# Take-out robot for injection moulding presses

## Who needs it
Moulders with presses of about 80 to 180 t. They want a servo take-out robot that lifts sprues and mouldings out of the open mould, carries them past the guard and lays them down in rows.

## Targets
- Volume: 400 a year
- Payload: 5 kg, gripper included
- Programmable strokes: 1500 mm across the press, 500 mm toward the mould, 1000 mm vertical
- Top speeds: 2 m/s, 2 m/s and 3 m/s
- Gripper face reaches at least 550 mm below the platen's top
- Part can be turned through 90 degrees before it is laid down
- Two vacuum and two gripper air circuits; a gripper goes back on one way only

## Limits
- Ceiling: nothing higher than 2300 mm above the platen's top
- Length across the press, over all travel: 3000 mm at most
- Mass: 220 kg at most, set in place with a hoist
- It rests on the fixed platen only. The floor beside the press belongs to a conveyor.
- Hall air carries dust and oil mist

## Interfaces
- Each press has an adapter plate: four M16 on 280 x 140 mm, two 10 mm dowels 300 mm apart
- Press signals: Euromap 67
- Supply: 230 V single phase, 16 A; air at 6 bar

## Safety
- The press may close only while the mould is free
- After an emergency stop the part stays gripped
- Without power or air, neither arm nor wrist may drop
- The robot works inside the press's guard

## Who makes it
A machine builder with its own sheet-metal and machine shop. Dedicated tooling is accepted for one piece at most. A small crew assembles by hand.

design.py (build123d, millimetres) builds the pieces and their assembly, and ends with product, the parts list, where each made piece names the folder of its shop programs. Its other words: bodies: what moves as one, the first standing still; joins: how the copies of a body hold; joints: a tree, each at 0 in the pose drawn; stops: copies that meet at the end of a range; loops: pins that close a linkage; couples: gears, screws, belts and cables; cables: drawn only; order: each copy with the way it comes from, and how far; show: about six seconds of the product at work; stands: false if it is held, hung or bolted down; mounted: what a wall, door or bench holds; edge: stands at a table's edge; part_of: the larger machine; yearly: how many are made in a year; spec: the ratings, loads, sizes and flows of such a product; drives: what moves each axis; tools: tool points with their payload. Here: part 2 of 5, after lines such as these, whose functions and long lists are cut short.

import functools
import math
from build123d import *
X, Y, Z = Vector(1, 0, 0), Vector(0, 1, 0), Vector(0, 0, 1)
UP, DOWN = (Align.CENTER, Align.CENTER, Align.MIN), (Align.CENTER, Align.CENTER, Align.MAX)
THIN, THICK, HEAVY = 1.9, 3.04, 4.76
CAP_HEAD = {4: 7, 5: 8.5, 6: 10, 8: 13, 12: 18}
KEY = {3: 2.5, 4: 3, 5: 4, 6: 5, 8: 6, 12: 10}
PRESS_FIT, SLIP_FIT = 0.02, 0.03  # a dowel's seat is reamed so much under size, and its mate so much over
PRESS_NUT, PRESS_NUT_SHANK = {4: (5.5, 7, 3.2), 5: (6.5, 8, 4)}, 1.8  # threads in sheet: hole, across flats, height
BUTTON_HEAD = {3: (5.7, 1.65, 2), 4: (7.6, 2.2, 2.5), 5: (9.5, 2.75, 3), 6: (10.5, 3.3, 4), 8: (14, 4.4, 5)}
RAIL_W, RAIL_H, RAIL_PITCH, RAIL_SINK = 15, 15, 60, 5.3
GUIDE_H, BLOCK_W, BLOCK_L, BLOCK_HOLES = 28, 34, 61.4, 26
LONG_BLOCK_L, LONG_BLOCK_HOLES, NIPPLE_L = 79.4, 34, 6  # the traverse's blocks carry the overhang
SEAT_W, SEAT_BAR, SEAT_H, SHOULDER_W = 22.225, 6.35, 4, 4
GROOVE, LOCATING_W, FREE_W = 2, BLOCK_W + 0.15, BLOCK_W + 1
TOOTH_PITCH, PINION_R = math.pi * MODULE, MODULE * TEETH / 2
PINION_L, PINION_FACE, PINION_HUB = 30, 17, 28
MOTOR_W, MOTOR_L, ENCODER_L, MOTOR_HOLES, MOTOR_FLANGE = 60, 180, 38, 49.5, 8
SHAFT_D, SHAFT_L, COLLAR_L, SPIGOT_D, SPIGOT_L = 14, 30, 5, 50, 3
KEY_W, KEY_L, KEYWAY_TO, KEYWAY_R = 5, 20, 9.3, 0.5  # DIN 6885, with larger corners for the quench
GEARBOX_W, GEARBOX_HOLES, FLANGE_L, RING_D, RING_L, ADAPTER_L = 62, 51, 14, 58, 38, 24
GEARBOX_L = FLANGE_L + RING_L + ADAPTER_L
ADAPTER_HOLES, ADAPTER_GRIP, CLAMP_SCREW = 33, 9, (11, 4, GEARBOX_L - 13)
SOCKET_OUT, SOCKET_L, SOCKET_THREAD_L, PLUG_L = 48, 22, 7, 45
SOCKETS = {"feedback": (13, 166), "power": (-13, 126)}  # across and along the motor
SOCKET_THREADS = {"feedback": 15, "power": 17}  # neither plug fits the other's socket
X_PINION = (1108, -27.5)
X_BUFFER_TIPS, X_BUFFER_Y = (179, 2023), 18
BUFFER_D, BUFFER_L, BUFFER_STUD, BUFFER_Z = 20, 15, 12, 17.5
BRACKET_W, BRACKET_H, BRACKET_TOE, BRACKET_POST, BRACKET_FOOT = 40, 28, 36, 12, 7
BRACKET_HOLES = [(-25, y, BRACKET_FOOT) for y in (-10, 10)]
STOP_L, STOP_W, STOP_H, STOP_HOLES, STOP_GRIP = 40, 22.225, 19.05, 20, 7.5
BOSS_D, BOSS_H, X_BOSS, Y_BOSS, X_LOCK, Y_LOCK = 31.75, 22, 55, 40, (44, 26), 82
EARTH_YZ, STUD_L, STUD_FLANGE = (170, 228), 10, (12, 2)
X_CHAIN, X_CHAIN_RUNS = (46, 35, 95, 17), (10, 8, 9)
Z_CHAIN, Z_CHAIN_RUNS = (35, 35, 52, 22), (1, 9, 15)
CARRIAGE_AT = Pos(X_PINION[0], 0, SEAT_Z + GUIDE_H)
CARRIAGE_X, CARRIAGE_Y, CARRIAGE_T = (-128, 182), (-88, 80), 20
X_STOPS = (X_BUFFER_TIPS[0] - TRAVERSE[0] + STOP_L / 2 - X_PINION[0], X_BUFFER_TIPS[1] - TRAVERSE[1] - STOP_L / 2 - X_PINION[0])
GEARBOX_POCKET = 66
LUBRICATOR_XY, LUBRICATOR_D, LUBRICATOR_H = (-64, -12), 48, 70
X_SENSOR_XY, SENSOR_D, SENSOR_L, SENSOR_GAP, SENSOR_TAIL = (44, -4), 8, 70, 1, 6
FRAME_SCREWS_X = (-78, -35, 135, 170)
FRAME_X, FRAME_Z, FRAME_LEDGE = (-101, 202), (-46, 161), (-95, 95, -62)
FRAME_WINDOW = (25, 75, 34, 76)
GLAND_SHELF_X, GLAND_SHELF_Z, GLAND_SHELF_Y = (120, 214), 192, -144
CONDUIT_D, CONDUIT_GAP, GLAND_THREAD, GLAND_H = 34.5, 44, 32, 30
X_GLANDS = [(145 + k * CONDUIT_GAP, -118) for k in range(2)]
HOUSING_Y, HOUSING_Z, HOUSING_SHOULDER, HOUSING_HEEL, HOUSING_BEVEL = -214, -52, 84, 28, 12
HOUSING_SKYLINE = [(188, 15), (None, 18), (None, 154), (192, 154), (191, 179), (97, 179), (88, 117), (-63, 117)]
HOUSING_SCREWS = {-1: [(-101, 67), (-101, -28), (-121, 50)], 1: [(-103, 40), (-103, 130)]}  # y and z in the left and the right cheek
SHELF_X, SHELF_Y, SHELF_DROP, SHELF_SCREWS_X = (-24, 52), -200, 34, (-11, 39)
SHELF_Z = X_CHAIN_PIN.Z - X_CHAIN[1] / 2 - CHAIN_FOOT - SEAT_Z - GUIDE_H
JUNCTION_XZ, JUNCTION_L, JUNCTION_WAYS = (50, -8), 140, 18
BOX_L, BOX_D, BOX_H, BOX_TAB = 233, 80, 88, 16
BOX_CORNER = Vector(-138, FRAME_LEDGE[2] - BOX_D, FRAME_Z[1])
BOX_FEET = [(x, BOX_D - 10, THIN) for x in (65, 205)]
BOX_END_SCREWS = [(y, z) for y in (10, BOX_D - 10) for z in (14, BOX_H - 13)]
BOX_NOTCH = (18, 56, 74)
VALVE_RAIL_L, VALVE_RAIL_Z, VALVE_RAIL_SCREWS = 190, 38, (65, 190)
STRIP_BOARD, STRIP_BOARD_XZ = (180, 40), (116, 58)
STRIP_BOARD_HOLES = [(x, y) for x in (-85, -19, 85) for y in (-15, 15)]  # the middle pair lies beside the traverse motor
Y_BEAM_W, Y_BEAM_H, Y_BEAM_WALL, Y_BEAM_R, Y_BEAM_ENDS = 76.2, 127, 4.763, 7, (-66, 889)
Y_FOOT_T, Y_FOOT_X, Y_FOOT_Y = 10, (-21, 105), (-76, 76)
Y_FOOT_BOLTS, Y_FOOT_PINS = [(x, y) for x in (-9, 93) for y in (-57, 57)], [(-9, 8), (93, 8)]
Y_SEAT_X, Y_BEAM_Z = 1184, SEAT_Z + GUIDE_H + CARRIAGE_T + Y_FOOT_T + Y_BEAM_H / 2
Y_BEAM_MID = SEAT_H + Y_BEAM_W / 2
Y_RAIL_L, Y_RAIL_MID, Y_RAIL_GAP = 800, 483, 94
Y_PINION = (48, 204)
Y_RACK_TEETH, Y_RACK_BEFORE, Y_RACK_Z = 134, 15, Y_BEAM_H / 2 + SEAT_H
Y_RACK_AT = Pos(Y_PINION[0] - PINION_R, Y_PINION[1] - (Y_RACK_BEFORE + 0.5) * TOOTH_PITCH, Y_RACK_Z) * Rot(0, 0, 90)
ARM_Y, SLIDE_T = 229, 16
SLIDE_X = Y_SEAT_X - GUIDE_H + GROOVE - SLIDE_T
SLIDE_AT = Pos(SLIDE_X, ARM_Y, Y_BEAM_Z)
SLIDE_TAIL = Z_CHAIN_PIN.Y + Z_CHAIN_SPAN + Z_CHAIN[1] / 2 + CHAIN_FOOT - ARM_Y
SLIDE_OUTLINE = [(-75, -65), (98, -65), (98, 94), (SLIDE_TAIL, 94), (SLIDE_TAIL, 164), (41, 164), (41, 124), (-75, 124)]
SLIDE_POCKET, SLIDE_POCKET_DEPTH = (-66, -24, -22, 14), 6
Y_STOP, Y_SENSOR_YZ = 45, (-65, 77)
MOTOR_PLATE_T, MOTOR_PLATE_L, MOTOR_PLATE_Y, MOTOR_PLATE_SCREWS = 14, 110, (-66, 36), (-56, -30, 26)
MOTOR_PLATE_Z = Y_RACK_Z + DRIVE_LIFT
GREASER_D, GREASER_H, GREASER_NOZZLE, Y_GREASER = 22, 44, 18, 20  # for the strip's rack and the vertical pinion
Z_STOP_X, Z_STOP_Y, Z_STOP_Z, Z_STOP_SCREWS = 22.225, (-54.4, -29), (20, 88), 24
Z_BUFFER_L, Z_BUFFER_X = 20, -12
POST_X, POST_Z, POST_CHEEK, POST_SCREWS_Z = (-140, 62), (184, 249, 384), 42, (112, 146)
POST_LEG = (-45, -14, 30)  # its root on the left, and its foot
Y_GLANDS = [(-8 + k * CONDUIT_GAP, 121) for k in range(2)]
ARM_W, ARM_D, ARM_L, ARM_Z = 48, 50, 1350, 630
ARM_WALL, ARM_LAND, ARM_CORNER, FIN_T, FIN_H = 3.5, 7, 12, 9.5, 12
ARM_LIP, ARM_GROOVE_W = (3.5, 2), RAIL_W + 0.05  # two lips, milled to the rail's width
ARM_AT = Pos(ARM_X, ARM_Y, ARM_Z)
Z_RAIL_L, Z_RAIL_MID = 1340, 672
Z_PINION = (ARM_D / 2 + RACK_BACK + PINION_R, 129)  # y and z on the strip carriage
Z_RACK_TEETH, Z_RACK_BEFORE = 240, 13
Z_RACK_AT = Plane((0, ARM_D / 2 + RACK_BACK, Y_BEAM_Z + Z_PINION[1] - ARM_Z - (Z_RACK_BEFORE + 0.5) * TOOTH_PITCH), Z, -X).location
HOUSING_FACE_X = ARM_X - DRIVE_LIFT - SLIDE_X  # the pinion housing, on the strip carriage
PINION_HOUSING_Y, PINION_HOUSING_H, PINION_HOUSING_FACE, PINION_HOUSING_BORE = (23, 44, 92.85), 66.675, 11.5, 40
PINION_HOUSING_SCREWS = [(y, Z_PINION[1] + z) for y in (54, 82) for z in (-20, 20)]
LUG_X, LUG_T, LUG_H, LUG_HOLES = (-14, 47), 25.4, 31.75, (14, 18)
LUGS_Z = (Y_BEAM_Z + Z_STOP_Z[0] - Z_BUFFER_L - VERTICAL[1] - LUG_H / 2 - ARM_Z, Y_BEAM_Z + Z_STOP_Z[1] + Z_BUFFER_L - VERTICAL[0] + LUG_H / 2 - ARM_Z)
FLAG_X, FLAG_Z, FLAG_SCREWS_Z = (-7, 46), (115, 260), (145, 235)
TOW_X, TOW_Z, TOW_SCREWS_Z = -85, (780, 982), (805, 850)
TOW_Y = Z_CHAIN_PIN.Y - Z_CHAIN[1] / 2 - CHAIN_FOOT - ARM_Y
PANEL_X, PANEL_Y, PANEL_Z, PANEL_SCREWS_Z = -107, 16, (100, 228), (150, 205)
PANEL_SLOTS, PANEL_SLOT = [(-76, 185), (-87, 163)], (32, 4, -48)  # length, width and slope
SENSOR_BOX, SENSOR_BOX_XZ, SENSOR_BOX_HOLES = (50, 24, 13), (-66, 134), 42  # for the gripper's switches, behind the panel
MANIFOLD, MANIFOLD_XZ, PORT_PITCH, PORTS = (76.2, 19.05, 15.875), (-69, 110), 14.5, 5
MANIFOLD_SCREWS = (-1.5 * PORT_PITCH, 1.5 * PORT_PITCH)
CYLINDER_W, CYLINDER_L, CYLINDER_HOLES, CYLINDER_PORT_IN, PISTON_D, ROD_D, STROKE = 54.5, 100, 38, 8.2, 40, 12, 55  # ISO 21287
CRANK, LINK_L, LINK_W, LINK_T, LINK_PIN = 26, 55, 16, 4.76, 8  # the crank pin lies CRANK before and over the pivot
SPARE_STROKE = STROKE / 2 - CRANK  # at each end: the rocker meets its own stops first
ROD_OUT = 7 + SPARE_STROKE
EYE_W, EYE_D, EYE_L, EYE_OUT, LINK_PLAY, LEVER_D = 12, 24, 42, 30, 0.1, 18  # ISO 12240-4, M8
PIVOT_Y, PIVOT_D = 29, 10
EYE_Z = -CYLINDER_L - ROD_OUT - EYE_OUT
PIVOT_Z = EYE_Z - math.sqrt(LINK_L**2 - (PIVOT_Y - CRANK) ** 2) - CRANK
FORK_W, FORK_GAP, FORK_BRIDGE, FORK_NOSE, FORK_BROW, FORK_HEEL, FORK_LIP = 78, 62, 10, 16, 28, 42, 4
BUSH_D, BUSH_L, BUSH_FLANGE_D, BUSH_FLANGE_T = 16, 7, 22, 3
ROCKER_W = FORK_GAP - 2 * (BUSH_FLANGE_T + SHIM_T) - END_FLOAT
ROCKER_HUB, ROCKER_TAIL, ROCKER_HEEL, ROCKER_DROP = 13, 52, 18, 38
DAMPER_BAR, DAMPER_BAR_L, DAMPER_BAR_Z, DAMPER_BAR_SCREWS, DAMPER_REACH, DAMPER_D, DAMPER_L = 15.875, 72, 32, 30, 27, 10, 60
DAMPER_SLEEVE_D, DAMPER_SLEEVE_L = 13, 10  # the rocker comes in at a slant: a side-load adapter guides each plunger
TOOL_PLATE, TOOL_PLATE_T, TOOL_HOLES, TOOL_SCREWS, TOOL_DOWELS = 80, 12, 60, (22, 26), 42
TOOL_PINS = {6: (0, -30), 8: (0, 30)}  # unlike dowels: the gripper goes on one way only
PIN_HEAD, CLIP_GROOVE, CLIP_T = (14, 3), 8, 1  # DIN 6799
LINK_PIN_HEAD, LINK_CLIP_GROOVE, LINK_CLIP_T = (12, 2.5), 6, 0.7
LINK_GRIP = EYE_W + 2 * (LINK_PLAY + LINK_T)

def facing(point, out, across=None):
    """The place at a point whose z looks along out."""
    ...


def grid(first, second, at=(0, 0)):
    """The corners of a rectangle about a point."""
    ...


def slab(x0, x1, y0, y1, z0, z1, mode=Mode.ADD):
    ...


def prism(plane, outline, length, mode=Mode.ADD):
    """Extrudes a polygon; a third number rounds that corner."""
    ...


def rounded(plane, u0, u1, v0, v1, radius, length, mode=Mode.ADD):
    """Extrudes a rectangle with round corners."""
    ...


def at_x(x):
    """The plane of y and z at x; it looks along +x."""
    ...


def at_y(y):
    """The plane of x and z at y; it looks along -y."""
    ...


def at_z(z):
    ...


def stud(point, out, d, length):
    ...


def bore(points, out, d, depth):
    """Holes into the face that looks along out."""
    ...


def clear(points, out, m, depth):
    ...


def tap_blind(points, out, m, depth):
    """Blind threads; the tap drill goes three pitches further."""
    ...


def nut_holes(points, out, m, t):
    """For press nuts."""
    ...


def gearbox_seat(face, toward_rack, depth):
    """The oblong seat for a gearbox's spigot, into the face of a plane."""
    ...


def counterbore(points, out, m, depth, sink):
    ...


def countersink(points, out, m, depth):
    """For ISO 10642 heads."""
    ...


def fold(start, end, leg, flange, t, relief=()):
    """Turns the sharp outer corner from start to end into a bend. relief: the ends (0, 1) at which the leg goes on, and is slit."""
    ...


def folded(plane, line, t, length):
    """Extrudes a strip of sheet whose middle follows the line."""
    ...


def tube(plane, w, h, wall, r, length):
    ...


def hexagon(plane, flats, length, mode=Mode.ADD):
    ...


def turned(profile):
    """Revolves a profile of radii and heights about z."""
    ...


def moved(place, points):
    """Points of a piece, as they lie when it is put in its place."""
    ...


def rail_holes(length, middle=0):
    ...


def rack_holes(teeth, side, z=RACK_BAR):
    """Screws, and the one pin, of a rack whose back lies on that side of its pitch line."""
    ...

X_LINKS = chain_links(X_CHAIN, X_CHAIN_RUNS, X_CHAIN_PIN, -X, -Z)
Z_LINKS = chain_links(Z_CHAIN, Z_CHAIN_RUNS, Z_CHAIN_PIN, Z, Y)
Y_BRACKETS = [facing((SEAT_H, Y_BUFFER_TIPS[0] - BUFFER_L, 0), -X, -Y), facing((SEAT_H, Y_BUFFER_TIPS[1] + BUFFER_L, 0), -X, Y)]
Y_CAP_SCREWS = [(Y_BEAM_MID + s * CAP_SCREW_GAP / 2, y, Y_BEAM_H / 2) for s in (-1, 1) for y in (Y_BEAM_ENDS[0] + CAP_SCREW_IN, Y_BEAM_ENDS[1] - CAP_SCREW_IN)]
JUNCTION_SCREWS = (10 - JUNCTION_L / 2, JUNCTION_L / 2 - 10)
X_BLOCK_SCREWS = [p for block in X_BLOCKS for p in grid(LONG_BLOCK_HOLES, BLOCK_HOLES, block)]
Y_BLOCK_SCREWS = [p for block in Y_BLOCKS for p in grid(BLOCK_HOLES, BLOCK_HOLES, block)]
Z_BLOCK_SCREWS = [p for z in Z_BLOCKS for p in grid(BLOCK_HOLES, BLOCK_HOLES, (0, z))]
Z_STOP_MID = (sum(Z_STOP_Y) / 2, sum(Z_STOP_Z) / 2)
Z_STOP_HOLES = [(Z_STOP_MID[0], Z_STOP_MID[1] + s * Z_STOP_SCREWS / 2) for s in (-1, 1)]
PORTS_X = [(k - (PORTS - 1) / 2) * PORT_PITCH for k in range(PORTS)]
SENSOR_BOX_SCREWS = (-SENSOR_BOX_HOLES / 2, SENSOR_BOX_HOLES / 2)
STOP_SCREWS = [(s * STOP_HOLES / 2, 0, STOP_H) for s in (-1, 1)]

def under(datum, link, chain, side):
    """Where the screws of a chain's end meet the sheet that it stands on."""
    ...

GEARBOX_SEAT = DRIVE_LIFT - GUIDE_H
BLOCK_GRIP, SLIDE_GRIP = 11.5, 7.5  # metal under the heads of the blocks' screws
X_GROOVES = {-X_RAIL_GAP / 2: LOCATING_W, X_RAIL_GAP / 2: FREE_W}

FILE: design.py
FRAME_BACK, FRAME_FRONT = CARRIAGE_Y[0], CARRIAGE_Y[0] - THICK


def make_traverse_carriage():
    foot, t = Y_SEAT_X - X_PINION[0], CARRIAGE_T + GROOVE
    with BuildPart() as plate:
        rounded(at_z(-GROOVE), *CARRIAGE_X, *CARRIAGE_Y, 3, t)
        for y, width in X_GROOVES.items():
            slab(*CARRIAGE_X, y - width / 2, y + width / 2, -GROOVE, 0, Mode.SUBTRACT)
        with BuildSketch(at_z(GEARBOX_SEAT)):
            with Locations((0, X_PINION[1])):
                RectangleRounded(GEARBOX_POCKET, GEARBOX_POCKET, 7)
        extrude(amount=CARRIAGE_T, mode=Mode.SUBTRACT)
        gearbox_seat(Plane((0, X_PINION[1], GEARBOX_SEAT)), Y, t)
        bore([(x, y, GEARBOX_SEAT) for x, y in grid(GEARBOX_HOLES, GEARBOX_HOLES, (0, X_PINION[1]))], Z, 5, t)
        counterbore([(x, y, CARRIAGE_T) for x, y in X_BLOCK_SCREWS], Z, 4, t, CARRIAGE_T - BLOCK_GRIP)
        bore([(foot + x, y, CARRIAGE_T) for x, y in Y_FOOT_BOLTS], Z, 8, t)
        bore([(foot + x, y, CARRIAGE_T) for x, y in Y_FOOT_PINS], Z, 6 - PRESS_FIT, t)
        counterbore([(x + p[0], X_BUFFER_Y, CARRIAGE_T) for x in X_STOPS for p in STOP_SCREWS], Z, 8, t, t - STOP_GRIP)
        clear([(*X_LOCK, CARRIAGE_T)], Z, 8, t)
        bore([(*LUBRICATOR_XY, CARRIAGE_T)], Z, 10, t)
        bore([(*X_SENSOR_XY, CARRIAGE_T)], Z, SENSOR_D, t)
        tap_blind([(x, FRAME_BACK, CARRIAGE_T / 2) for x in FRAME_SCREWS_X], -Y, 6, 13)
    return plate.part


def make_carriage_frame():
    (left, right), (low, high), (ledge_from, ledge_to, ledge_y) = FRAME_X, FRAME_Z, FRAME_LEDGE
    cheek_left, cheek_right, step = (low + 4, HOUSING_SHOULDER - 4), (24, 148), 4 * THICK
    outline = [(left, cheek_left[0]), (left + 2 * THICK, cheek_left[0]), (left + 2 * THICK, low), (185, low, 3), (185, cheek_right[0]), (right, cheek_right[0])]
    outline += [(right, cheek_right[1]), (right - 2 * THICK, cheek_right[1]), (right - 2 * THICK, cheek_right[1] + step), (GLAND_SHELF_X[1], cheek_right[1] + step)]
    outline += [(GLAND_SHELF_X[1], GLAND_SHELF_Z), (GLAND_SHELF_X[0], GLAND_SHELF_Z), (GLAND_SHELF_X[0], high - step), (ledge_to, high - step), (ledge_to, high), (ledge_from, high)]
    outline += [(ledge_from, cheek_left[1] + step), (left + 2 * THICK, cheek_left[1] + THICK), (left + 2 * THICK, cheek_left[1]), (left, cheek_left[1])]
    with BuildPart() as frame:
        prism(at_y(FRAME_BACK), outline, THICK)
        for s, x, (z0, z1), reach in ((-1, left, cheek_left, -130), (1, right, cheek_right, -112)):
            slab(x, x - s * THICK, FRAME_BACK, reach, z0, z1)
            fold((x, FRAME_BACK, z0), (x, FRAME_BACK, z1), X * -s, -Y, THICK)
            nut_holes([(x, y, z) for y, z in HOUSING_SCREWS[s]], X * s, 4, THICK)
        slab(ledge_from, ledge_to, FRAME_FRONT, ledge_y, high - THICK, high)
        fold((ledge_from, FRAME_FRONT, high), (ledge_to, FRAME_FRONT, high), -Z, Y, THICK)
        nut_holes([(BOX_CORNER.X + x, BOX_CORNER.Y + y, high) for x, y, _ in BOX_FEET], Z, 4, THICK)
        x0, x1 = GLAND_SHELF_X
        prism(at_z(GLAND_SHELF_Z - THICK), [(x0, FRAME_BACK), (x0, GLAND_SHELF_Y, 10), (x1, GLAND_SHELF_Y, 10), (x1, FRAME_BACK)], THICK)
        fold((x0, FRAME_BACK, GLAND_SHELF_Z), (x1, FRAME_BACK, GLAND_SHELF_Z), -Z, -Y, THICK)
        bore([(x, y, GLAND_SHELF_Z) for x, y in X_GLANDS], Z, GLAND_THREAD + 0.5, THICK)
        rounded(at_y(FRAME_BACK), *FRAME_WINDOW, 10, THICK, Mode.SUBTRACT)
        clear([(x, FRAME_FRONT, CARRIAGE_T / 2) for x in FRAME_SCREWS_X], -Y, 6, THICK)
        nut_holes([(x, FRAME_FRONT, SHELF_Z - SHELF_DROP + 10) for x in SHELF_SCREWS_X], -Y, 5, THICK)
        nut_holes([(JUNCTION_XZ[0] + x, FRAME_FRONT, JUNCTION_XZ[1]) for x in JUNCTION_SCREWS], -Y, 4, THICK)
    return frame.part


def make_chain_shelf():
    leg, top = FRAME_FRONT - THICK / 2, SHELF_Z - THICK / 2
    with BuildPart() as shelf:
        folded(at_x(SHELF_X[0]), [(leg, SHELF_Z - SHELF_DROP), (leg, top), (SHELF_Y, top)], THICK, SHELF_X[1] - SHELF_X[0])
        clear([(x, FRAME_FRONT - THICK, SHELF_Z - SHELF_DROP + 10) for x in SHELF_SCREWS_X], -Y, 5, THICK)
        nut_holes(under(CARRIAGE_AT, X_LINKS[0], X_CHAIN, 1), Z, 4, THICK)
    return shelf.part


def make_carriage_housing():
    left, right, bend = FRAME_X[0] - THIN, FRAME_X[1] + THIN, 2 * THIN
    skyline = [(right if x is None else x, z) for x, z in HOUSING_SKYLINE]
    corner, (low, high) = skyline[0][0], (skyline[1][1], skyline[2][1])
    heel = corner - HOUSING_BEVEL
    skyline[1:3] = [(right - bend, low), (right, low), (right, high)]
    outline = [(left, HOUSING_Z + bend), (left + bend, HOUSING_Z + bend), (left + bend, HOUSING_Z), (heel, HOUSING_Z), (heel, HOUSING_Z + bend), (corner, HOUSING_Z + HOUSING_BEVEL), *skyline, (left + bend, HOUSING_SHOULDER), (left, HOUSING_SHOULDER)]
    with BuildPart() as housing:
        prism(at_y(HOUSING_Y + THIN), outline, THIN)
        for s, x, z0, z1 in ((-1, left, HOUSING_Z + bend, HOUSING_SHOULDER), (1, right, low, high)):
            prism(at_x(x - (s + 1) * THIN / 2), [(HOUSING_Y, z0), (FRAME_BACK - 2, z0, 12 if s > 0 else HOUSING_HEEL), (FRAME_BACK - 2, z1, 12), (HOUSING_Y, z1)], THIN)
            fold((x, HOUSING_Y, z0), (x, HOUSING_Y, z1), X * -s, Y, THIN)
            clear([(x, y, z) for y, z in HOUSING_SCREWS[s]], X * s, 4, THIN)
        floor = [(left + bend, HOUSING_Y), (heel, HOUSING_Y), (heel, FRAME_FRONT), (left + HOUSING_HEEL, FRAME_FRONT), (left + bend, FRAME_FRONT - HOUSING_HEEL)]
        prism(at_z(HOUSING_Z), floor, THIN)
        fold((left + bend, HOUSING_Y, HOUSING_Z), (heel, HOUSING_Y, HOUSING_Z), Z, Y, THIN)
    return housing.part


def make_valve_box():
    """Floor, front and back; the lid is screwed to the four tabs at their ends."""
    top, t = BOX_H - THIN, THIN / 2
    with BuildPart() as box:
        folded(at_x(3 * THIN), [(t, top), (t, t), (BOX_D - t, t), (BOX_D - t, top)], THIN, BOX_L - 6 * THIN)
        for x, along in ((THIN, 1), (BOX_L - THIN, -1)):
            for y, inward in ((0, 1), (BOX_D, -1)):
                slab(x, x + along * THIN, y, y + inward * BOX_TAB, 7, top - 3)
                fold((x, y, 7), (x, y, top - 3), X * along, Y * inward, THIN)
            nut_holes([(x, y, z) for y, z in BOX_END_SCREWS], X * -along, 4, THIN)
        clear(BOX_FEET, Z, 4, THIN)
        clear([(x, 0, VALVE_RAIL_Z) for x in VALVE_RAIL_SCREWS], -Y, 4, THIN)
        clear([(STRIP_BOARD_XZ[0] + x, BOX_D, STRIP_BOARD_XZ[1] + z) for x, z in STRIP_BOARD_HOLES], Y, 3, THIN)
    return box.part


def make_valve_lid():
    t = THIN / 2
    with BuildPart() as lid:
        folded(at_y(BOX_D), [(t, 0), (t, BOX_H - t), (BOX_L - t, BOX_H - t), (BOX_L - t, 0)], THIN, BOX_D)
        y0, y1, high = BOX_NOTCH
        prism(at_x(BOX_L - THIN), [(y0, 0), (y1, 0), (y1, high, 8), (y0, high, 8)], THIN, Mode.SUBTRACT)
        for x, s in ((0, -1), (BOX_L, 1)):
            clear([(x, y, z) for y, z in BOX_END_SCREWS], X * s, 4, THIN)
    return lid.part


# ---------------------------------------------------------------- strip beam and carriage


def make_strip_beam():
    near, far = Y_BEAM_ENDS
    with BuildPart() as beam:
        tube(Plane((Y_BEAM_MID, near, 0), Z, Y), Y_BEAM_H, Y_BEAM_W, Y_BEAM_WALL, Y_BEAM_R, far - near)
        bore([(SEAT_H, y, s * Y_RAIL_GAP / 2) for y in rail_holes(Y_RAIL_L, Y_RAIL_MID) for s in (-1, 1)], -X, 4, Y_BEAM_WALL)
        bore(moved(Y_RACK_AT, sum(rack_holes(Y_RACK_TEETH, 1, -SEAT_H), [])), Z, 4, Y_BEAM_WALL)
        bore([p + X * BRACKET_FOOT for place in Y_BRACKETS for p in moved(place, BRACKET_HOLES)], -X, 8, Y_BEAM_WALL)
        bore([(SEAT_H, ARM_Y + Y_LOCK, 0)], -X, 8, Y_BEAM_WALL)
        countersink(Y_CAP_SCREWS, Z, 4, Y_BEAM_WALL)
    return beam.part


def make_strip_foot():
    with BuildPart() as foot:
        rounded(Plane.XY, *Y_FOOT_X, *Y_FOOT_Y, 6, Y_FOOT_T)
        clear([(x, y, Y_FOOT_T) for x, y in Y_FOOT_BOLTS], Z, 8, Y_FOOT_T)
        bore([(x, y, Y_FOOT_T) for x, y in Y_FOOT_PINS], Z, 6 + SLIP_FIT, Y_FOOT_T)
    return foot.part


# The upper blocks are located; the lower lie in a step that is open to the plate's edge
Y_GROOVES = [((Y_RAIL_GAP - LOCATING_W) / 2, (Y_RAIL_GAP + LOCATING_W) / 2), (SLIDE_OUTLINE[0][1] - 1, (FREE_W - Y_RAIL_GAP) / 2)]


def make_strip_carriage():
    (left, low), (right, _), (_, high) = SLIDE_OUTLINE[0], SLIDE_OUTLINE[1], SLIDE_OUTLINE[-1]
    with BuildPart() as plate:
        prism(at_x(0), [(y, z, 8 if k in (2, 6) else 3) for k, (y, z) in enumerate(SLIDE_OUTLINE)], SLIDE_T)
        rounded(at_x(0), *SLIDE_POCKET, 8, SLIDE_POCKET_DEPTH, Mode.SUBTRACT)
        slab(0, GROOVE, -LOCATING_W / 2, LOCATING_W / 2, low, high, Mode.SUBTRACT)
        for groove in Y_GROOVES:
            slab(SLIDE_T - GROOVE, SLIDE_T, left, right, *groove, Mode.SUBTRACT)
        counterbore([(0, y, z) for y, z in Y_BLOCK_SCREWS], -X, 4, SLIDE_T, SLIDE_T - GROOVE - SLIDE_GRIP)
        counterbore([(SLIDE_T, y, z) for y, z in Z_BLOCK_SCREWS], X, 4, SLIDE_T, SLIDE_T - GROOVE - SLIDE_GRIP)
        counterbore([(0, y, MOTOR_PLATE_Z - MOTOR_PLATE_T / 2) for y in MOTOR_PLATE_SCREWS], -X, 6, SLIDE_T, 7)
        counterbore([(0, Y_STOP + p[0], 0) for p in STOP_SCREWS], -X, 8, SLIDE_T, SLIDE_T - STOP_GRIP)
        clear([(0, y, z) for y, z in PINION_HOUSING_SCREWS], -X, 6, SLIDE_T)
        clear([(0, Y_LOCK, 0)], -X, 8, SLIDE_T)
        bore([(0, y, z) for y, z in Z_STOP_HOLES], -X, 8, SLIDE_T)
        bore([(0, *Y_SENSOR_YZ)], -X, SENSOR_D, SLIDE_T)
        tap_blind([(SLIDE_T / 2, SLIDE_TAIL, z) for z in POST_SCREWS_Z], Y, 6, 15)
    return plate.part


Y_DRIVE = (Y_SEAT_X + Y_PINION[0] - SLIDE_X, Y_PINION[1] - ARM_Y)
# The greasers' seats: over the strip's rack, and behind the vertical pinion's teeth
GREASER_SEATS = [facing((Y_DRIVE[0] - PINION_R, Y_GREASER, MOTOR_PLATE_Z), Z), facing((HOUSING_FACE_X + COLLAR_L + SHAFT_L - PINION_FACE / 2, PINION_HOUSING_Y[2], Z_PINION[1]), Y)]


def make_motor_plate():
    with BuildPart() as plate:
        (near, far), end = MOTOR_PLATE_Y, SLIDE_T + MOTOR_PLATE_L
        prism(at_z(MOTOR_PLATE_Z), [(SLIDE_T, near), (end, near, 8), (end, Y_DRIVE[1] + 38, 8), (Y_DRIVE[0], far, 8), (SLIDE_T, far)], -MOTOR_PLATE_T)
        gearbox_seat(Plane((*Y_DRIVE, MOTOR_PLATE_Z)), X, MOTOR_PLATE_T)
        bore([(x, y, MOTOR_PLATE_Z) for x, y in grid(GEARBOX_HOLES, GEARBOX_HOLES, Y_DRIVE)], Z, 5, MOTOR_PLATE_T)
        bore([GREASER_SEATS[0].position], Z, 10, MOTOR_PLATE_T)
        tap_blind([(SLIDE_T, y, MOTOR_PLATE_Z - MOTOR_PLATE_T / 2) for y in MOTOR_PLATE_SCREWS], -X, 6, 14)
    return plate.part


def make_pinion_housing():
    """Carries the vertical drive behind the arm; its bore is open toward the rack."""
    (lip, near, far), (y, z) = PINION_HOUSING_Y, Z_PINION
    low, high = z - PINION_HOUSING_H / 2, z + PINION_HOUSING_H / 2
    with BuildPart() as housing:
        slab(HOUSING_FACE_X, 0, lip, far, low, high)
        slab(HOUSING_FACE_X + PINION_HOUSING_FACE, 0, lip, near, low, high, Mode.SUBTRACT)
        gearbox_seat(Plane((HOUSING_FACE_X, y, z), z_dir=-X), Y, PINION_HOUSING_BORE)
        bolts = [(HOUSING_FACE_X, *p) for p in grid(GEARBOX_HOLES, GEARBOX_HOLES, Z_PINION)]
        bore(bolts[:2], -X, 5, PINION_HOUSING_FACE)
        tap_blind(bolts[2:], -X, 5, 14)
        tap_blind([(0, *p) for p in PINION_HOUSING_SCREWS], X, 6, 17)
        bore([GREASER_SEATS[1].position], Y, 10, far - y)
    return housing.part


def make_arm_stop():
    """Holds the vertical buffers and the vertical axis' reference switch."""
    y, z = Z_STOP_MID
    with BuildPart() as block:
        slab(-Z_STOP_X, 0, *Z_STOP_Y, *Z_STOP_Z)
        clear([(-Z_STOP_X, *p) for p in Z_STOP_HOLES], -X, 8, Z_STOP_X)
        bore([(Z_BUFFER_X, Z_STOP_Y[0], z)], -Y, SENSOR_D, Z_STOP_Y[1] - Z_STOP_Y[0])
        for end, s in zip(Z_STOP_Z, (-1, 1)):
            tap_blind([(Z_BUFFER_X, y, end)], Z * s, 6, BUFFER_STUD + 1)
    return block.part


def make_chain_post():
    """Holds the vertical chain's fixed end and the conduits' ends."""
    (left, right), (low, shelf, top), back = POST_X, POST_Z, SLIDE_TAIL + HEAVY
    post, ledge, foot = left + 64, Y_GLANDS[0][0] - 26, POST_SCREWS_Z[0] - 11
    outline = [(left, low), (POST_LEG[0], low, 8), (POST_LEG[1], foot, 5), (POST_LEG[2], foot, 5), (right, low, 5), (right, shelf)]
    outline += [(ledge, shelf), (ledge, shelf - 3 * HEAVY), (post, shelf - 3 * HEAVY, 8), (post, top, 5), (left, top)]
    with BuildPart() as bracket:
        prism(at_y(back), outline, HEAVY)
        slab(left, left + HEAVY, back - POST_CHEEK, back, low, top)
        fold((left, back, low), (left, back, top), X, -Y, HEAVY)
        prism(at_z(shelf - HEAVY), [(ledge, back), (ledge, Y_GLANDS[0][1] - 26, 10), (right, Y_GLANDS[0][1] - 26, 10), (right, back)], HEAVY)
        fold((ledge, back, shelf), (right, back, shelf), -Z, -Y, HEAVY)
        bore([(x, y, shelf) for x, y in Y_GLANDS], Z, GLAND_THREAD + 0.5, HEAVY)
        clear([(SLIDE_T / 2, back, z) for z in POST_SCREWS_Z], Y, 6, HEAVY)
        bore(under(SLIDE_AT, Z_LINKS[-1], Z_CHAIN, -1), -Y, 4, HEAVY)
    return bracket.part


# ---------------------------------------------------------------- arm


def arm_section(stock=0):
    """Outline and void of the extrusion: lands for the threads in three walls, a fin for the rack, and a groove for the rail, with so much stock."""
    w, d, inner, outer, top = ARM_W / 2, ARM_D / 2, ARM_GROOVE_W / 2 - stock, RAIL_W / 2 + ARM_LIP[0], ARM_W / 2 + ARM_LIP[1]
    lips = [(w, -outer), (top, -outer, 0.5), (top, -inner), (w + stock, -inner), (w + stock, inner), (top, inner), (top, outer, 0.5), (w, outer)]
    outline = [(-w, -d, 2), (w, -d, 2), *lips, (w, d, 2), (FIN_T, d), (FIN_T, d + FIN_H, 1), (0, d + FIN_H, 0.5), (0, d), (-w, d, 2)]
    a, b, x, y = w - ARM_CORNER, d - ARM_CORNER, w - ARM_LAND, d - ARM_LAND
    void = [(-a, -y, 2), (a, -y, 2), (a, -b, 1), (x, -b, 2), (x, b, 2), (a, b, 1), (a, d - ARM_WALL, 2), (-a, d - ARM_WALL, 2), (-a, b, 1), (-x, b, 2), (-x, -b, 2), (-a, -b, 1)]
    return outline, void


ARM_PORTS = grid(CYLINDER_HOLES, CYLINDER_HOLES)
LUG_SCREWS = [(x, -ARM_D / 2 - LUG_T, z) for x, z in grid(*LUG_HOLES)]


def arm_extrusion(stock=0):
    outline, void = arm_section(stock)
    with BuildPart() as extrusion:
        prism(Plane.XY, outline, ARM_L)
        prism(Plane.XY, void, ARM_L, Mode.SUBTRACT)
    return extrusion.part

def make_arm():
    with BuildPart() as arm:
        add(arm_extrusion())
        bore([(ARM_W / 2, 0, z) for z in rail_holes(Z_RAIL_L, Z_RAIL_MID)], X, 4, ARM_LAND)
        bore(moved(Z_RACK_AT, sum(rack_holes(Z_RACK_TEETH, -1, 0), [])), -X, 4, FIN_T)
        bore([(p[0], -ARM_D / 2, z + p[2]) for z in LUGS_Z for p in LUG_SCREWS], -Y, 6, ARM_LAND)
        bore([(0, -ARM_D / 2, z) for z in FLAG_SCREWS_Z], -Y, 4, ARM_LAND)
        bore([(-ARM_W / 2, 0, z) for z in (*TOW_SCREWS_Z, *PANEL_SCREWS_Z)], -X, 5, ARM_LAND)
        tap_blind([(x, y, 0) for x, y in ARM_PORTS], -Z, 5, 18)
        tap_blind([(x, y, ARM_L) for x, y in ARM_PORTS[::3]], Z, 5, 11)
    return arm.part


def make_arm_cap():
    with BuildPart() as cap:
        rounded(Plane.XY, -ARM_W / 2, ARM_W / 2, -ARM_D / 2, ARM_D / 2, 2, THICK)
        clear([(x, y, THICK) for x, y in ARM_PORTS[::3]], Z, 5, THICK)
    return cap.part


@functools.cache
def make_arm_lug():
    with BuildPart() as lug:
        slab(*LUG_X, -ARM_D / 2 - LUG_T, -ARM_D / 2, -LUG_H / 2, LUG_H / 2)
        clear(LUG_SCREWS, -Y, 6, LUG_T)
    return lug.part


def make_arm_flag():
    """Covers the reference switch while the arm is clear of the mould."""
    with BuildPart() as flag:
        rounded(at_y(-ARM_D / 2), *FLAG_X, *FLAG_Z, 2, THIN)
        clear([(0, -ARM_D / 2 - THIN, z) for z in FLAG_SCREWS_Z], -Y, 4, THIN)
    return flag.part


def make_tow_bracket():
    """Draws the vertical chain along with the arm."""
    side, front, (low, high) = -ARM_W / 2 - THICK / 2, TOW_Y - THICK / 2, TOW_Z
    with BuildPart() as bracket:
        folded(at_z(low), [(TOW_X, front), (side, front), (side, 11)], THICK, high - low)
        prism(at_y(TOW_Y), [(TOW_X, low), (TOW_X + 20, low), (TOW_X, low + 28)], THICK, Mode.SUBTRACT)
        clear([(-ARM_W / 2 - THICK, 0, z) for z in TOW_SCREWS_Z], -X, 5, THICK)
        nut_holes(under(ARM_AT, Z_LINKS[0], Z_CHAIN, -1), Y, 4, THICK)
    return bracket.part


def make_connector_panel():
    side, back, (low, high) = -ARM_W / 2 - THICK / 2, PANEL_Y + THICK / 2, PANEL_Z
    with BuildPart() as panel:
        folded(at_z(low), [(side, -11), (side, back), (PANEL_X, back)], THICK, high - low)
        fillet(panel.edges().filter_by(Axis.Y).group_by(Axis.X)[0], 6)
        clear([(-ARM_W / 2 - THICK, 0, z) for z in PANEL_SCREWS_Z], -X, 5, THICK)
        clear([(MANIFOLD_XZ[0] + x, PANEL_Y, MANIFOLD_XZ[1]) for x in MANIFOLD_SCREWS], -Y, 4, THICK)
        bore([(SENSOR_BOX_XZ[0] + x, PANEL_Y, SENSOR_BOX_XZ[1]) for x in SENSOR_BOX_SCREWS], -Y, 3, THICK)
        with BuildSketch(at_y(PANEL_Y + THICK)):  # for the ties of the gripper's lines
            with Locations(*PANEL_SLOTS):
                SlotOverall(*PANEL_SLOT)
        extrude(amount=THICK, mode=Mode.SUBTRACT)
    return panel.part


def make_tool_manifold():
    """Five ways for the gripper's tubes: two for vacuum, two for a double-acting gripper, one for a single-acting."""
    length, depth, height = MANIFOLD
    with BuildPart() as block:
        slab(-length / 2, length / 2, -depth, 0, -height / 2, height / 2)
        bore([(x, -depth / 2, height / 2) for x in PORTS_X], Z, 5, height)
        tap_blind([(x, 0, 0) for x in MANIFOLD_SCREWS], Y, 4, 9)
    return block.part


# ---------------------------------------------------------------- wrist


FORK_PIVOT_Z = PIVOT_Z + CYLINDER_L
FORK_GROOVE_W = CYLINDER_W + 0.1
DAMPER_BAR_HOLES = (-DAMPER_BAR_SCREWS / 2, DAMPER_BAR_SCREWS / 2)


def make_wrist_fork():
    """Its origin is the middle of the face that lies on the cylinder; two lips clock it there."""
    half, nose, chin = CYLINDER_W / 2 + FORK_LIP, PIVOT_Y + FORK_NOSE, FORK_PIVOT_Z - FORK_NOSE
    cheek = [(-half, GROOVE), (-half, -FORK_HEEL, 8), (PIVOT_Y - FORK_NOSE, chin, FORK_NOSE), (nose, chin, FORK_NOSE), (PIVOT_Y + FORK_BROW, FORK_PIVOT_Z + DAMPER_BAR_Z + FORK_NOSE, 8), (half, GROOVE)]
    with BuildPart() as fork:
        prism(at_x(-FORK_W / 2), cheek, FORK_W)
        slab(-FORK_W, FORK_W, -FORK_GROOVE_W / 2, FORK_GROOVE_W / 2, 0, GROOVE, Mode.SUBTRACT)
        rounded(at_y(FORK_W), -FORK_GAP / 2, FORK_GAP / 2, PIVOT_Z, -FORK_BRIDGE, 5, 2 * FORK_W, Mode.SUBTRACT)
        bore([(FORK_W / 2, PIVOT_Y, FORK_PIVOT_Z)], X, PIVOT_D, FORK_W)
        bore([(FORK_W / 2, 0, EYE_Z + CYLINDER_L)], X, LINK_PIN_HEAD[0] + 2, FORK_W)  # the link's upper pin goes in here
        clear([(FORK_W / 2, PIVOT_Y + y, FORK_PIVOT_Z + DAMPER_BAR_Z) for y in DAMPER_BAR_HOLES], X, 8, FORK_W / 2)
        bore([(0, 0, 0)], Z, 20, FORK_BRIDGE)
        clear([(x, y, 0) for x, y in ARM_PORTS], Z, 5, FORK_BRIDGE)
    return fork.part


def make_damper_bar():
    """Holds both shock absorbers, inside the fork's right cheek."""
    with BuildPart() as bar:
        Box(DAMPER_BAR, DAMPER_BAR_L, DAMPER_BAR)
        bore([(DAMPER_BAR / 2, y, 0) for y in DAMPER_BAR_HOLES], X, 8, DAMPER_BAR)
        bore([(0, s * DAMPER_REACH, DAMPER_BAR / 2) for s in (-1, 1)], Z, DAMPER_D, DAMPER_BAR)
    return bar.part


ROCKER_SCREWS = grid(*TOOL_SCREWS, (0, -PIVOT_Y))
TOOL_DOWEL_X = (-TOOL_DOWELS / 2, TOOL_DOWELS / 2)


def make_wrist_rocker():
    """Its origin lies on the pivot. Its top meets one shock absorber at 0 degrees, and its front the other at 90."""
    hub, front, rear, tip = ROCKER_HUB, LEVER_D / 2 - CRANK, -LEVER_D / 2 - CRANK, CRANK + LEVER_D / 2
    foot = [(-ROCKER_TAIL, -ROCKER_HEEL, 8), (-ROCKER_TAIL, -ROCKER_DROP), (hub, -ROCKER_DROP)]
    with BuildPart() as rocker:
        prism(at_x(-ROCKER_W / 2), [*foot, (hub, hub, hub), (rear, hub)], ROCKER_W)
        prism(at_x(-EYE_W / 2), [*foot, (0, hub), (front, hub, 7), (front, tip, 8), (rear, tip, 8), (rear, hub, 7)], EYE_W)
        bore([(ROCKER_W / 2, 0, 0)], X, BUSH_D, ROCKER_W)
        bore([(EYE_W / 2, -CRANK, CRANK)], X, LINK_PIN + 2, EYE_W)
        tap_blind([(x, y, -ROCKER_DROP) for x, y in ROCKER_SCREWS], -Z, 5, 12)
        bore([(x, -PIVOT_Y, -ROCKER_DROP) for x in TOOL_DOWEL_X], -Z, 6 - PRESS_FIT, 14)
    return rocker.part


def make_tool_plate():
    """z = 0 is the face that takes the gripper: four M6, a dowel of 6 and one of 8."""
    with BuildPart() as plate:
        rounded(Plane.XY, -TOOL_PLATE / 2, TOOL_PLATE / 2, -TOOL_PLATE / 2, TOOL_PLATE / 2, 8, TOOL_PLATE_T)
        counterbore([(x, y, 0) for x, y in grid(*TOOL_SCREWS)], -Z, 5, TOOL_PLATE_T, 6)
        bore([(x, y, 0) for x, y in grid(TOOL_HOLES, TOOL_HOLES)], -Z, 6, TOOL_PLATE_T)
        bore([(x, 0, 0) for x in TOOL_DOWEL_X], -Z, 6 + SLIP_FIT, TOOL_PLATE_T)
        for d, (x, y) in TOOL_PINS.items():
            bore([(x, y, 0)], -Z, d, TOOL_PLATE_T)
    return plate.part


@functools.cache
def make_wrist_link():
    with BuildPart() as link:
        with BuildSketch():
            with Locations((LINK_L / 2, 0)):
                SlotCenterToCenter(LINK_L, LINK_W + 2)
        extrude(amount=LINK_T)
        bore([(0, 0, LINK_T), (LINK_L, 0, LINK_T)], Z, LINK_PIN + SLIP_FIT, LINK_T)
    return link.part


def pivot_pin_profile():
    """From under the head, at z = 0, to the tip."""
    r, (head, high), groove = PIVOT_D / 2 - 0.015, PIN_HEAD, FORK_W + 0.2
    end = groove + CLIP_T + 0.05
    return [(0, -high), (head / 2, -high), (head / 2, 0), (r, 0), (r, groove), (CLIP_GROOVE / 2, groove), (CLIP_GROOVE / 2, end), (r, end), (r, end + 2), (r - 0.8, end + 2.8), (0, end + 2.8)]


def make_pivot_pin():
    with BuildPart() as pin:
        turned(pivot_pin_profile())
    return pin.part


# ---------------------------------------------------------------- bought: fasteners


@functools.cache
def make_screw(name):
    """ISO 4762, 7380, 10642 and 4026, named as in "ISO4762 M4x16"."""
    standard, size = name.split(" M")
    m, length = map(int, size.split("x"))
    shank = [(0, -length), (m / 2 - 0.12 * min(m, 5), -length), (m / 2, 0.12 * min(m, 5) - length)]
    with BuildPart() as screw:
        if standard == "ISO4762":
            head, top, key = CAP_HEAD[m] / 2, m, KEY[m]
            turned([*shank, (m / 2, 0), (head, 0), (head, 0.9 * m), (head - 0.1 * m, m), (0, m)])
        elif standard == "ISO7380":
            head, top, key = BUTTON_HEAD[m]
            with BuildSketch(Plane.XZ):
                with BuildLine():
                    Polyline((0.62 * key, top), (0, top), *shank, (m / 2, 0), (head / 2, 0), (head / 2, 0.15 * top))
                    RadiusArc((head / 2, 0.15 * top), (0.62 * key, top), -0.55 * head)
                make_face()
            revolve(axis=Axis.Z)
        elif standard == "ISO10642":
            top, key = 0, BUTTON_HEAD[m][2]
            turned([*shank, (m / 2, -0.62 * m), (1.12 * m, 0), (0, 0)])
        else:
            top, key = 0, m / 2
            turned([*shank, (m / 2, 0), (0, 0)])
        hexagon(at_z(top), key, -0.45 * m, Mode.SUBTRACT)
    return screw.part


@functools.cache
def make_nut(m, flats, height):
    with BuildPart() as nut:
        hexagon(Plane.XY, flats, height)
        bore([(0, 0, height)], Z, m, height)
    return nut.part


@functools.cache
def make_press_nut(m):
    """Its knurled shank lies under z = 0, in the sheet; the screw comes from that side."""
    hole, flats, height = PRESS_NUT[m]
    with BuildPart() as nut:
        hexagon(Plane.XY, flats, height)
        Cylinder(hole / 2, PRESS_NUT_SHANK, align=DOWN)
        bore([(0, 0, height)], Z, m, height + PRESS_NUT_SHANK)
    return nut.part


@functools.cache
def make_earth_stud():
    with BuildPart() as pin:
        Cylinder(STUD_FLANGE[0] / 2, STUD_FLANGE[1], align=UP)
        Cylinder(2, STUD_L, align=UP)
    return pin.part


@functools.cache
def make_dowel(d, length):
    with BuildPart() as pin:
        turned([(0, 0), (0.4 * d, 0), (d / 2, 0.1 * d), (d / 2, length - 0.1 * d), (0.4 * d, length), (0, length)])
    return pin.part


@functools.cache
def make_bush(inside, outside, length, flange=0, flange_t=0):
    """Its flange lies under z = 0."""
    with BuildPart() as bush:
        Cylinder(outside / 2, length, align=UP)
        if flange:
            Cylinder(flange / 2, flange_t, align=DOWN)
        bore([(0, 0, length)], Z, inside, length + flange_t)
    return bush.part


@functools.cache
def make_spring_pin(d, length):
    """ISO 8752, as it sits in its hole."""
    with BuildPart() as pin:
        turned([(0.3 * d, 0), (0.44 * d, 0), (d / 2, 0.2 * d), (d / 2, length - 0.2 * d), (0.44 * d, length), (0.3 * d, length)])
        slab(0, d, -0.06 * d, 0.06 * d, 0, length, Mode.SUBTRACT)
    return pin.part


@functools.cache
def make_e_clip(groove, t):
    with BuildPart() as clip:
        Cylinder(groove, t, align=UP)
        bore([(0, 0, t)], Z, groove, t)
        slab(0, groove, 0.5 - groove / 2, groove / 2 - 0.5, 0, t, Mode.SUBTRACT)
    return clip.part


@functools.cache
def make_link_pin():
    """From under the head, at z = 0, to the tip."""
    r, (head, high), root, groove = LINK_PIN / 2 - 0.01, LINK_PIN_HEAD, LINK_CLIP_GROOVE / 2, LINK_GRIP + 0.1
    end = groove + LINK_CLIP_T + 0.05
    with BuildPart() as pin:
        turned([(0, -high), (head / 2, -high), (head / 2, 0), (r, 0), (r, groove), (root, groove), (root, end), (r, end), (r, end + 1), (r - 0.6, end + 1.6), (0, end + 1.6)])
    return pin.part


def make_rod_end():
    """The ball's bore lies along x, the shank points to +z."""
    with BuildPart() as eye:
        stud((-4.5, 0, 0), X, EYE_D, 9)
        stud((-EYE_W / 2, 0, 0), X, 10.4, EYE_W)
        stud((0, 0, 0), Z, 8, EYE_L)
        bore([(EYE_W / 2, 0, 0)], X, LINK_PIN + 0.01, EYE_W)
    return eye.part


@functools.cache
def make_damper():
    """Its stop face, the end of the adapter's sleeve, lies on z = 0; the plunger is drawn pressed in"""
    with BuildPart() as damper:
        turned([(0, 0), (4, 0), (DAMPER_SLEEVE_D / 2, 1), (DAMPER_SLEEVE_D / 2, DAMPER_SLEEVE_L), (0, DAMPER_SLEEVE_L)])
        stud((0, 0, DAMPER_SLEEVE_L), Z, DAMPER_D, DAMPER_L - 5 - DAMPER_SLEEVE_L)
        hexagon(at_z(DAMPER_L - 5), 7, 5)
    return damper.part


@functools.cache
def make_key():
    with BuildPart() as key:
        with BuildSketch(at_x(0)):
            SlotOverall(KEY_L, KEY_W, rotation=90)
        extrude(amount=KEY_W)
        chamfer(key.faces().sort_by(Axis.X)[-1].edges(), 0.3)
    return key.part


@functools.cache
def make_buffer(length):
    with BuildPart() as buffer:
        Cylinder(BUFFER_D / 2, length, align=UP)
        fillet(buffer.edges().sort_by(Axis.Z)[-1], 2)
        Cylinder(3, BUFFER_STUD, align=DOWN)
    return buffer.part


# ---------------------------------------------------------------- bought: guides and drives


def rail_section(play):
    w, waist, h = RAIL_W / 2 + play, 5.5 + play, RAIL_H
    half = [(w, -play), (w, 0.45 * h), (waist, 0.58 * h), (waist, 0.68 * h), (w, 0.8 * h), (w, 0.95 * h + play), (w - 0.75, h + play)]
    return half + [(-y, z) for y, z in reversed(half)]


@functools.cache
def make_rail(length):
    with BuildPart() as rail:
        prism(at_x(-length / 2), rail_section(0), length)
        holes = [(x, 0, RAIL_H) for x in rail_holes(length)]
        clear(holes, Z, 4, RAIL_H)
        bore(holes, Z, 7.5, RAIL_SINK)
    return rail.part


@functools.cache
def make_block(length, holes):
    """Its grease nipple points along +x."""
    with BuildPart() as block:
        slab(11 - length / 2, length / 2 - 11, -BLOCK_W / 2, BLOCK_W / 2, 4.3, GUIDE_H)
        slab(-length / 2, length / 2, 0.5 - BLOCK_W / 2, BLOCK_W / 2 - 0.5, 4.3, GUIDE_H - 1.2)  # end caps with their seals
        prism(at_x(-length / 2), rail_section(0.15), length, Mode.SUBTRACT)
        bore([(x, y, GUIDE_H) for x, y in grid(holes, BLOCK_HOLES)], Z, 4, 5)
        hexagon(Plane((length / 2, 0, 21), Y, X), 6, NIPPLE_L / 2)
        stud((length / 2, 0, 21), X, 4.5, NIPPLE_L)
    return block.part


def square(z, width, length, corner=4):
    """Extrudes a square with its corners taken off."""
    with BuildSketch(at_z(z)) as section:
        Rectangle(width, width)
        chamfer(section.vertices(), corner)
    extrude(section.sketch, length)


@functools.cache
def make_motor():
    """The flange lies on z = 0, the encoder at the far end, the two angled sockets toward +x."""
    half, cover = MOTOR_W / 2, MOTOR_L - ENCODER_L
    with BuildPart() as motor:
        square(0, MOTOR_W, cover, 2)
        square(cover, MOTOR_W - 2, 1.5, 3)
        square(cover + 1.5, MOTOR_W, ENCODER_L - 4.5, 7)
        square(MOTOR_L - 3, MOTOR_W - 10, 3, 7)
        with BuildSketch(at_z(MOTOR_FLANGE)):  # room for the screws along the corners
            with GridLocations(MOTOR_W, MOTOR_W, 2, 2):
                RectangleRounded(21, 21, 4)
        extrude(amount=cover - MOTOR_FLANGE - 14, mode=Mode.SUBTRACT)
        clear([(x, y, MOTOR_FLANGE) for x, y in grid(MOTOR_HOLES, MOTOR_HOLES)], Z, 5, MOTOR_FLANGE)
        bore([(x, y, MOTOR_L) for x, y in grid(MOTOR_HOLES + 4, MOTOR_HOLES + 4)], Z, 14.6, MOTOR_L - MOTOR_FLANGE - 1)
        Cylinder(SPIGOT_D / 2, SPIGOT_L, align=DOWN)
        for s in (-1, 1):  # a sunk panel between two ribs on each side
            rounded(at_y(s * (half - 0.5) + 0.5), -14, 14, MOTOR_FLANGE + 10, cover - 20, 3, 1, Mode.SUBTRACT)
        for kind, (y, z) in SOCKETS.items():
            slab(half - 1, half + 5, y - 7, y + 7, z - 11, z + 11)
            stud((half, y, z), X, 17, SOCKET_OUT - half)
            stud((SOCKET_OUT, y, z + 10), -Z, 19, SOCKET_L + 10)
            stud((SOCKET_OUT, y, z - SOCKET_L), -Z, SOCKET_THREADS[kind], SOCKET_THREAD_L)
        bore([(0, 0, -SPIGOT_L)], -Z, SHAFT_D + 0.1, MOTOR_L - 14)
        bore([(0, 0, 22)], -Z, 31, 70)
    return motor.part


@functools.cache
def make_rotor():
    with BuildPart() as rotor:
        stud((0, 0, -SHAFT_L), Z, SHAFT_D, SHAFT_L + MOTOR_L - 18)
        stud((0, 0, 22.1), Z, 30, 69.8)
    return rotor.part


@functools.cache
def make_motor_plug(kind):
    with BuildPart() as plug:
        turned([(0, 0), (10.5, 0), (10.5, -15), (9.5, -16), (9.5, -34), (8.5, -35), (8.5, -PLUG_L), (0, -PLUG_L)])
        bore([(0, 0, 0)], Z, SOCKET_THREADS[kind], SOCKET_THREAD_L + 1)
    return plug.part


@functools.cache
def make_gearbox_flange():
    """All parts of the gearbox are drawn about the middle of its mounting face; the output points to -z."""
    with BuildPart() as flange:
        square(0, GEARBOX_W, FLANGE_L, 2)
        Cylinder(SPIGOT_D / 2, SPIGOT_L, align=DOWN)
        clear([(x, y, FLANGE_L) for x, y in grid(GEARBOX_HOLES, GEARBOX_HOLES)], Z, 5, FLANGE_L)
        bore([(0, 0, FLANGE_L)], Z, 20.1, FLANGE_L + SPIGOT_L)
    return flange.part


@functools.cache
def make_gearbox_ring():
    with BuildPart() as ring:
        stud((0, 0, FLANGE_L), Z, RING_D, RING_L)
        bore([(0, 0, FLANGE_L)], -Z, 46, 28)
        bore([(0, 0, FLANGE_L)], -Z, 26.1, RING_L)
        bore([(x, y, FLANGE_L + RING_L) for x, y in grid(ADAPTER_HOLES, ADAPTER_HOLES)], Z, 4, 8)
    return ring.part


@functools.cache
def make_gearbox_adapter():
    with BuildPart() as adapter:
        square(GEARBOX_L - ADAPTER_L, MOTOR_W, ADAPTER_L, 2)
        bore([(0, 0, GEARBOX_L)], Z, 36, ADAPTER_L)
        bore([(0, 0, GEARBOX_L)], Z, SPIGOT_D, SPIGOT_L + 1)
        bore([(x, y, GEARBOX_L) for x, y in grid(MOTOR_HOLES, MOTOR_HOLES)], Z, 5, 12)
        counterbore([(x, y, GEARBOX_L) for x, y in grid(ADAPTER_HOLES, ADAPTER_HOLES)], Z, 4, ADAPTER_L, ADAPTER_L - ADAPTER_GRIP)
        bore([(CLAMP_SCREW[0], MOTOR_W / 2, CLAMP_SCREW[2])], Y, 6, MOTOR_W / 2)  # for the key of the clamp screw
    return adapter.part


@functools.cache
def make_gearbox_hub():
    """The sun's shaft, with the clamp that grips the motor's shaft."""
    with BuildPart() as hub:
        turned([(0, FLANGE_L + 22), (20, FLANGE_L + 22), (20, FLANGE_L + 27.9), (13, FLANGE_L + 27.9), (13, GEARBOX_L - 20), (16, GEARBOX_L - 20), (16, GEARBOX_L - 6), (0, GEARBOX_L - 6)])
        bore([(0, 0, GEARBOX_L)], Z, SHAFT_D, SHAFT_L + 1)
        x, seat, z = CLAMP_SCREW
        slab(0, 16, -0.5, 0.5, z - 7, z + 7, Mode.SUBTRACT)
        bore([(x, 16, z)], Y, 4, 32)
        counterbore([(x, 16, z)], Y, 4, 16, 16 - seat)
    return hub.part


KEY_AT = Pos(SHAFT_D / 2 - 3, 0, -COLLAR_L - 2 - KEY_L / 2)


@functools.cache
def make_gearbox_shaft():
    """The planet carrier with the output shaft."""
    end = -COLLAR_L - SHAFT_L
    with BuildPart() as shaft:
        turned([(0, end), (SHAFT_D / 2 - 0.5, end), (SHAFT_D / 2, end + 0.5), (SHAFT_D / 2, -COLLAR_L), (10, -COLLAR_L), (10, FLANGE_L + 0.1), (22, FLANGE_L + 0.1), (22, FLANGE_L + 21.8), (0, FLANGE_L + 21.8)])
        add(KEY_AT * make_key(), mode=Mode.SUBTRACT)
    return shaft.part


def make_lubricator():
    """A grease cartridge; its nozzle ends just over the rack's teeth."""
    r = LUBRICATOR_D / 2
    with BuildPart() as can:
        turned([(0, -CARRIAGE_T - 11), (3, -CARRIAGE_T - 11), (3, -12), (5, -12), (5, 0), (r - 3, 0), (r, 3), (r, 8), (r - 1, 8), (r - 1, LUBRICATOR_H - 4), (r - 5, LUBRICATOR_H), (0, LUBRICATOR_H)])
    return can.part


@functools.cache
def make_greaser():
    """A small grease cartridge; its nozzle ends just off the teeth."""
    r = GREASER_D / 2
    with BuildPart() as can:
        turned([(0, -GREASER_NOZZLE), (3, -GREASER_NOZZLE), (3, -10), (5, -10), (5, 0), (r - 2, 0), (r, 2), (r, GREASER_H - 2), (r - 2, GREASER_H), (0, GREASER_H)])
    return can.part


SWITCH_PLUG_END = facing((20, 0, SENSOR_TAIL + 4), X)


def sensor_tail():
    """A switch's socket, with the groove that its plug snaps into."""
    r = SENSOR_D / 2 - 0.75
    with BuildPart() as tail:
        turned([(0, 0), (r, 0), (r, 1.5), (r - 0.3, 1.5), (r - 0.3, 3), (r, 3), (r, SENSOR_TAIL), (0, SENSOR_TAIL)])
    return tail.part


@functools.cache
def make_switch_plug():
    """Snaps on a switch's tail at z = 0; its lead leaves along +x."""
    with BuildPart() as plug:
        Cylinder(5, SENSOR_TAIL + 9, align=UP)
        stud(SWITCH_PLUG_END.position, -X, 7.5, SWITCH_PLUG_END.position.X)
        add(sensor_tail(), mode=Mode.SUBTRACT)
    return plug.part


def make_sensor_box():
    """z = 0 lies on the panel; two M8 sockets point to -y, and its lead leaves along +x."""
    length, height, depth = SENSOR_BOX
    with BuildPart() as box:
        rounded(Plane.XY, -length / 2, length / 2, -height / 2, height / 2, 3, depth)
        for x in (-9, 9):
            stud((x, -height / 2, depth / 2), -Y, 8, 7)
        clear([(x, 0, depth) for x in SENSOR_BOX_SCREWS], Z, 3, depth)
    return box.part


@functools.cache
def make_sensor():
    """An inductive barrel switch; it senses at z = 0, and its lead leaves at +z."""
    with BuildPart() as sensor:
        Cylinder(SENSOR_D / 2, SENSOR_L - SENSOR_TAIL, align=UP)
        with Locations((0, 0, SENSOR_L - SENSOR_TAIL)):
            add(sensor_tail())
    return sensor.part


def make_cylinder():
    """Its rear face lies on z = 0, the rod points down, the ports toward -x."""
    half, cap = CYLINDER_W / 2, 2 * CYLINDER_PORT_IN
    with BuildPart() as body:
        rounded(Plane.XY, -half, half, -half, half, 4.7, -CYLINDER_L)
        for y in (-6, 6):  # grooves for the switches
            slab(half - 4.5, half, y - 2.6, y + 2.6, -cap, cap - CYLINDER_L, Mode.SUBTRACT)
            slab(half - 4.5, half - 2.3, y - 3.2, y + 3.2, -cap, cap - CYLINDER_L, Mode.SUBTRACT)
        bore([(x, y, 0) for x, y in ARM_PORTS], Z, 5.1, CYLINDER_L)
        bore([(-half, 0, z) for z in CYLINDER_PORTS], -X, 9.73, 7.5)
        bore([(0, 0, -cap)], Z, PISTON_D, CYLINDER_L - 2 * cap)
        bore([(0, 0, -CYLINDER_L)], -Z, ROD_D + 0.1, cap)
    return body.part


CYLINDER_PORTS = (-CYLINDER_PORT_IN, CYLINDER_PORT_IN - CYLINDER_L)


def make_cylinder_rod():
    cap, end = 2 * CYLINDER_PORT_IN, -CYLINDER_L - ROD_OUT
    with BuildPart() as rod:
        stud((0, 0, -cap - SPARE_STROKE), -Z, PISTON_D - 0.1, CYLINDER_L - 2 * cap - STROKE)
        stud((0, 0, end), Z, ROD_D, -end - cap - SPARE_STROKE)
        bore([(0, 0, end)], -Z, 8, 14)
    return rod.part


@functools.cache
def make_cylinder_switch():
    with BuildPart() as switch:
        prism(at_z(-11), [(0, -2.5), (0.8, -3.15), (2.15, -3.15), (2.15, -2.55), (4.5, -2.55), (4.5, 2.55), (2.15, 2.55), (2.15, 3.15), (0.8, 3.15), (0, 2.5)], 22)
    return switch.part


PILOT_PORTS = [facing((-12, 0, z), -X) for z in (5, 13)]


@functools.cache
def make_flow_control():
    """It screws in along -z; the tube leaves along +x. Toward -x lie its check valve's pilot, and a tap for its mate's."""
    with BuildPart() as valve:
        Cylinder(9.73 / 2, 6, align=DOWN)
        Cylinder(7, 18, align=UP)
        stud((0, 0, 18), Z, 8, 8)
        stud((0, 0, 11), X, 11, 21)
        for port in PILOT_PORTS:
            stud(port.position, X, 7, 12)
    return valve.part


@functools.cache
def make_fitting():
    with BuildPart() as fitting:
        turned([(1.25, -4), (2.5, -4), (2.5, 0), (5.5, 0), (5.5, 15), (4.5, 15), (4.5, 17), (5.5, 17), (5.5, 19), (3, 19), (3, 4), (1.25, 4)])
    return fitting.part
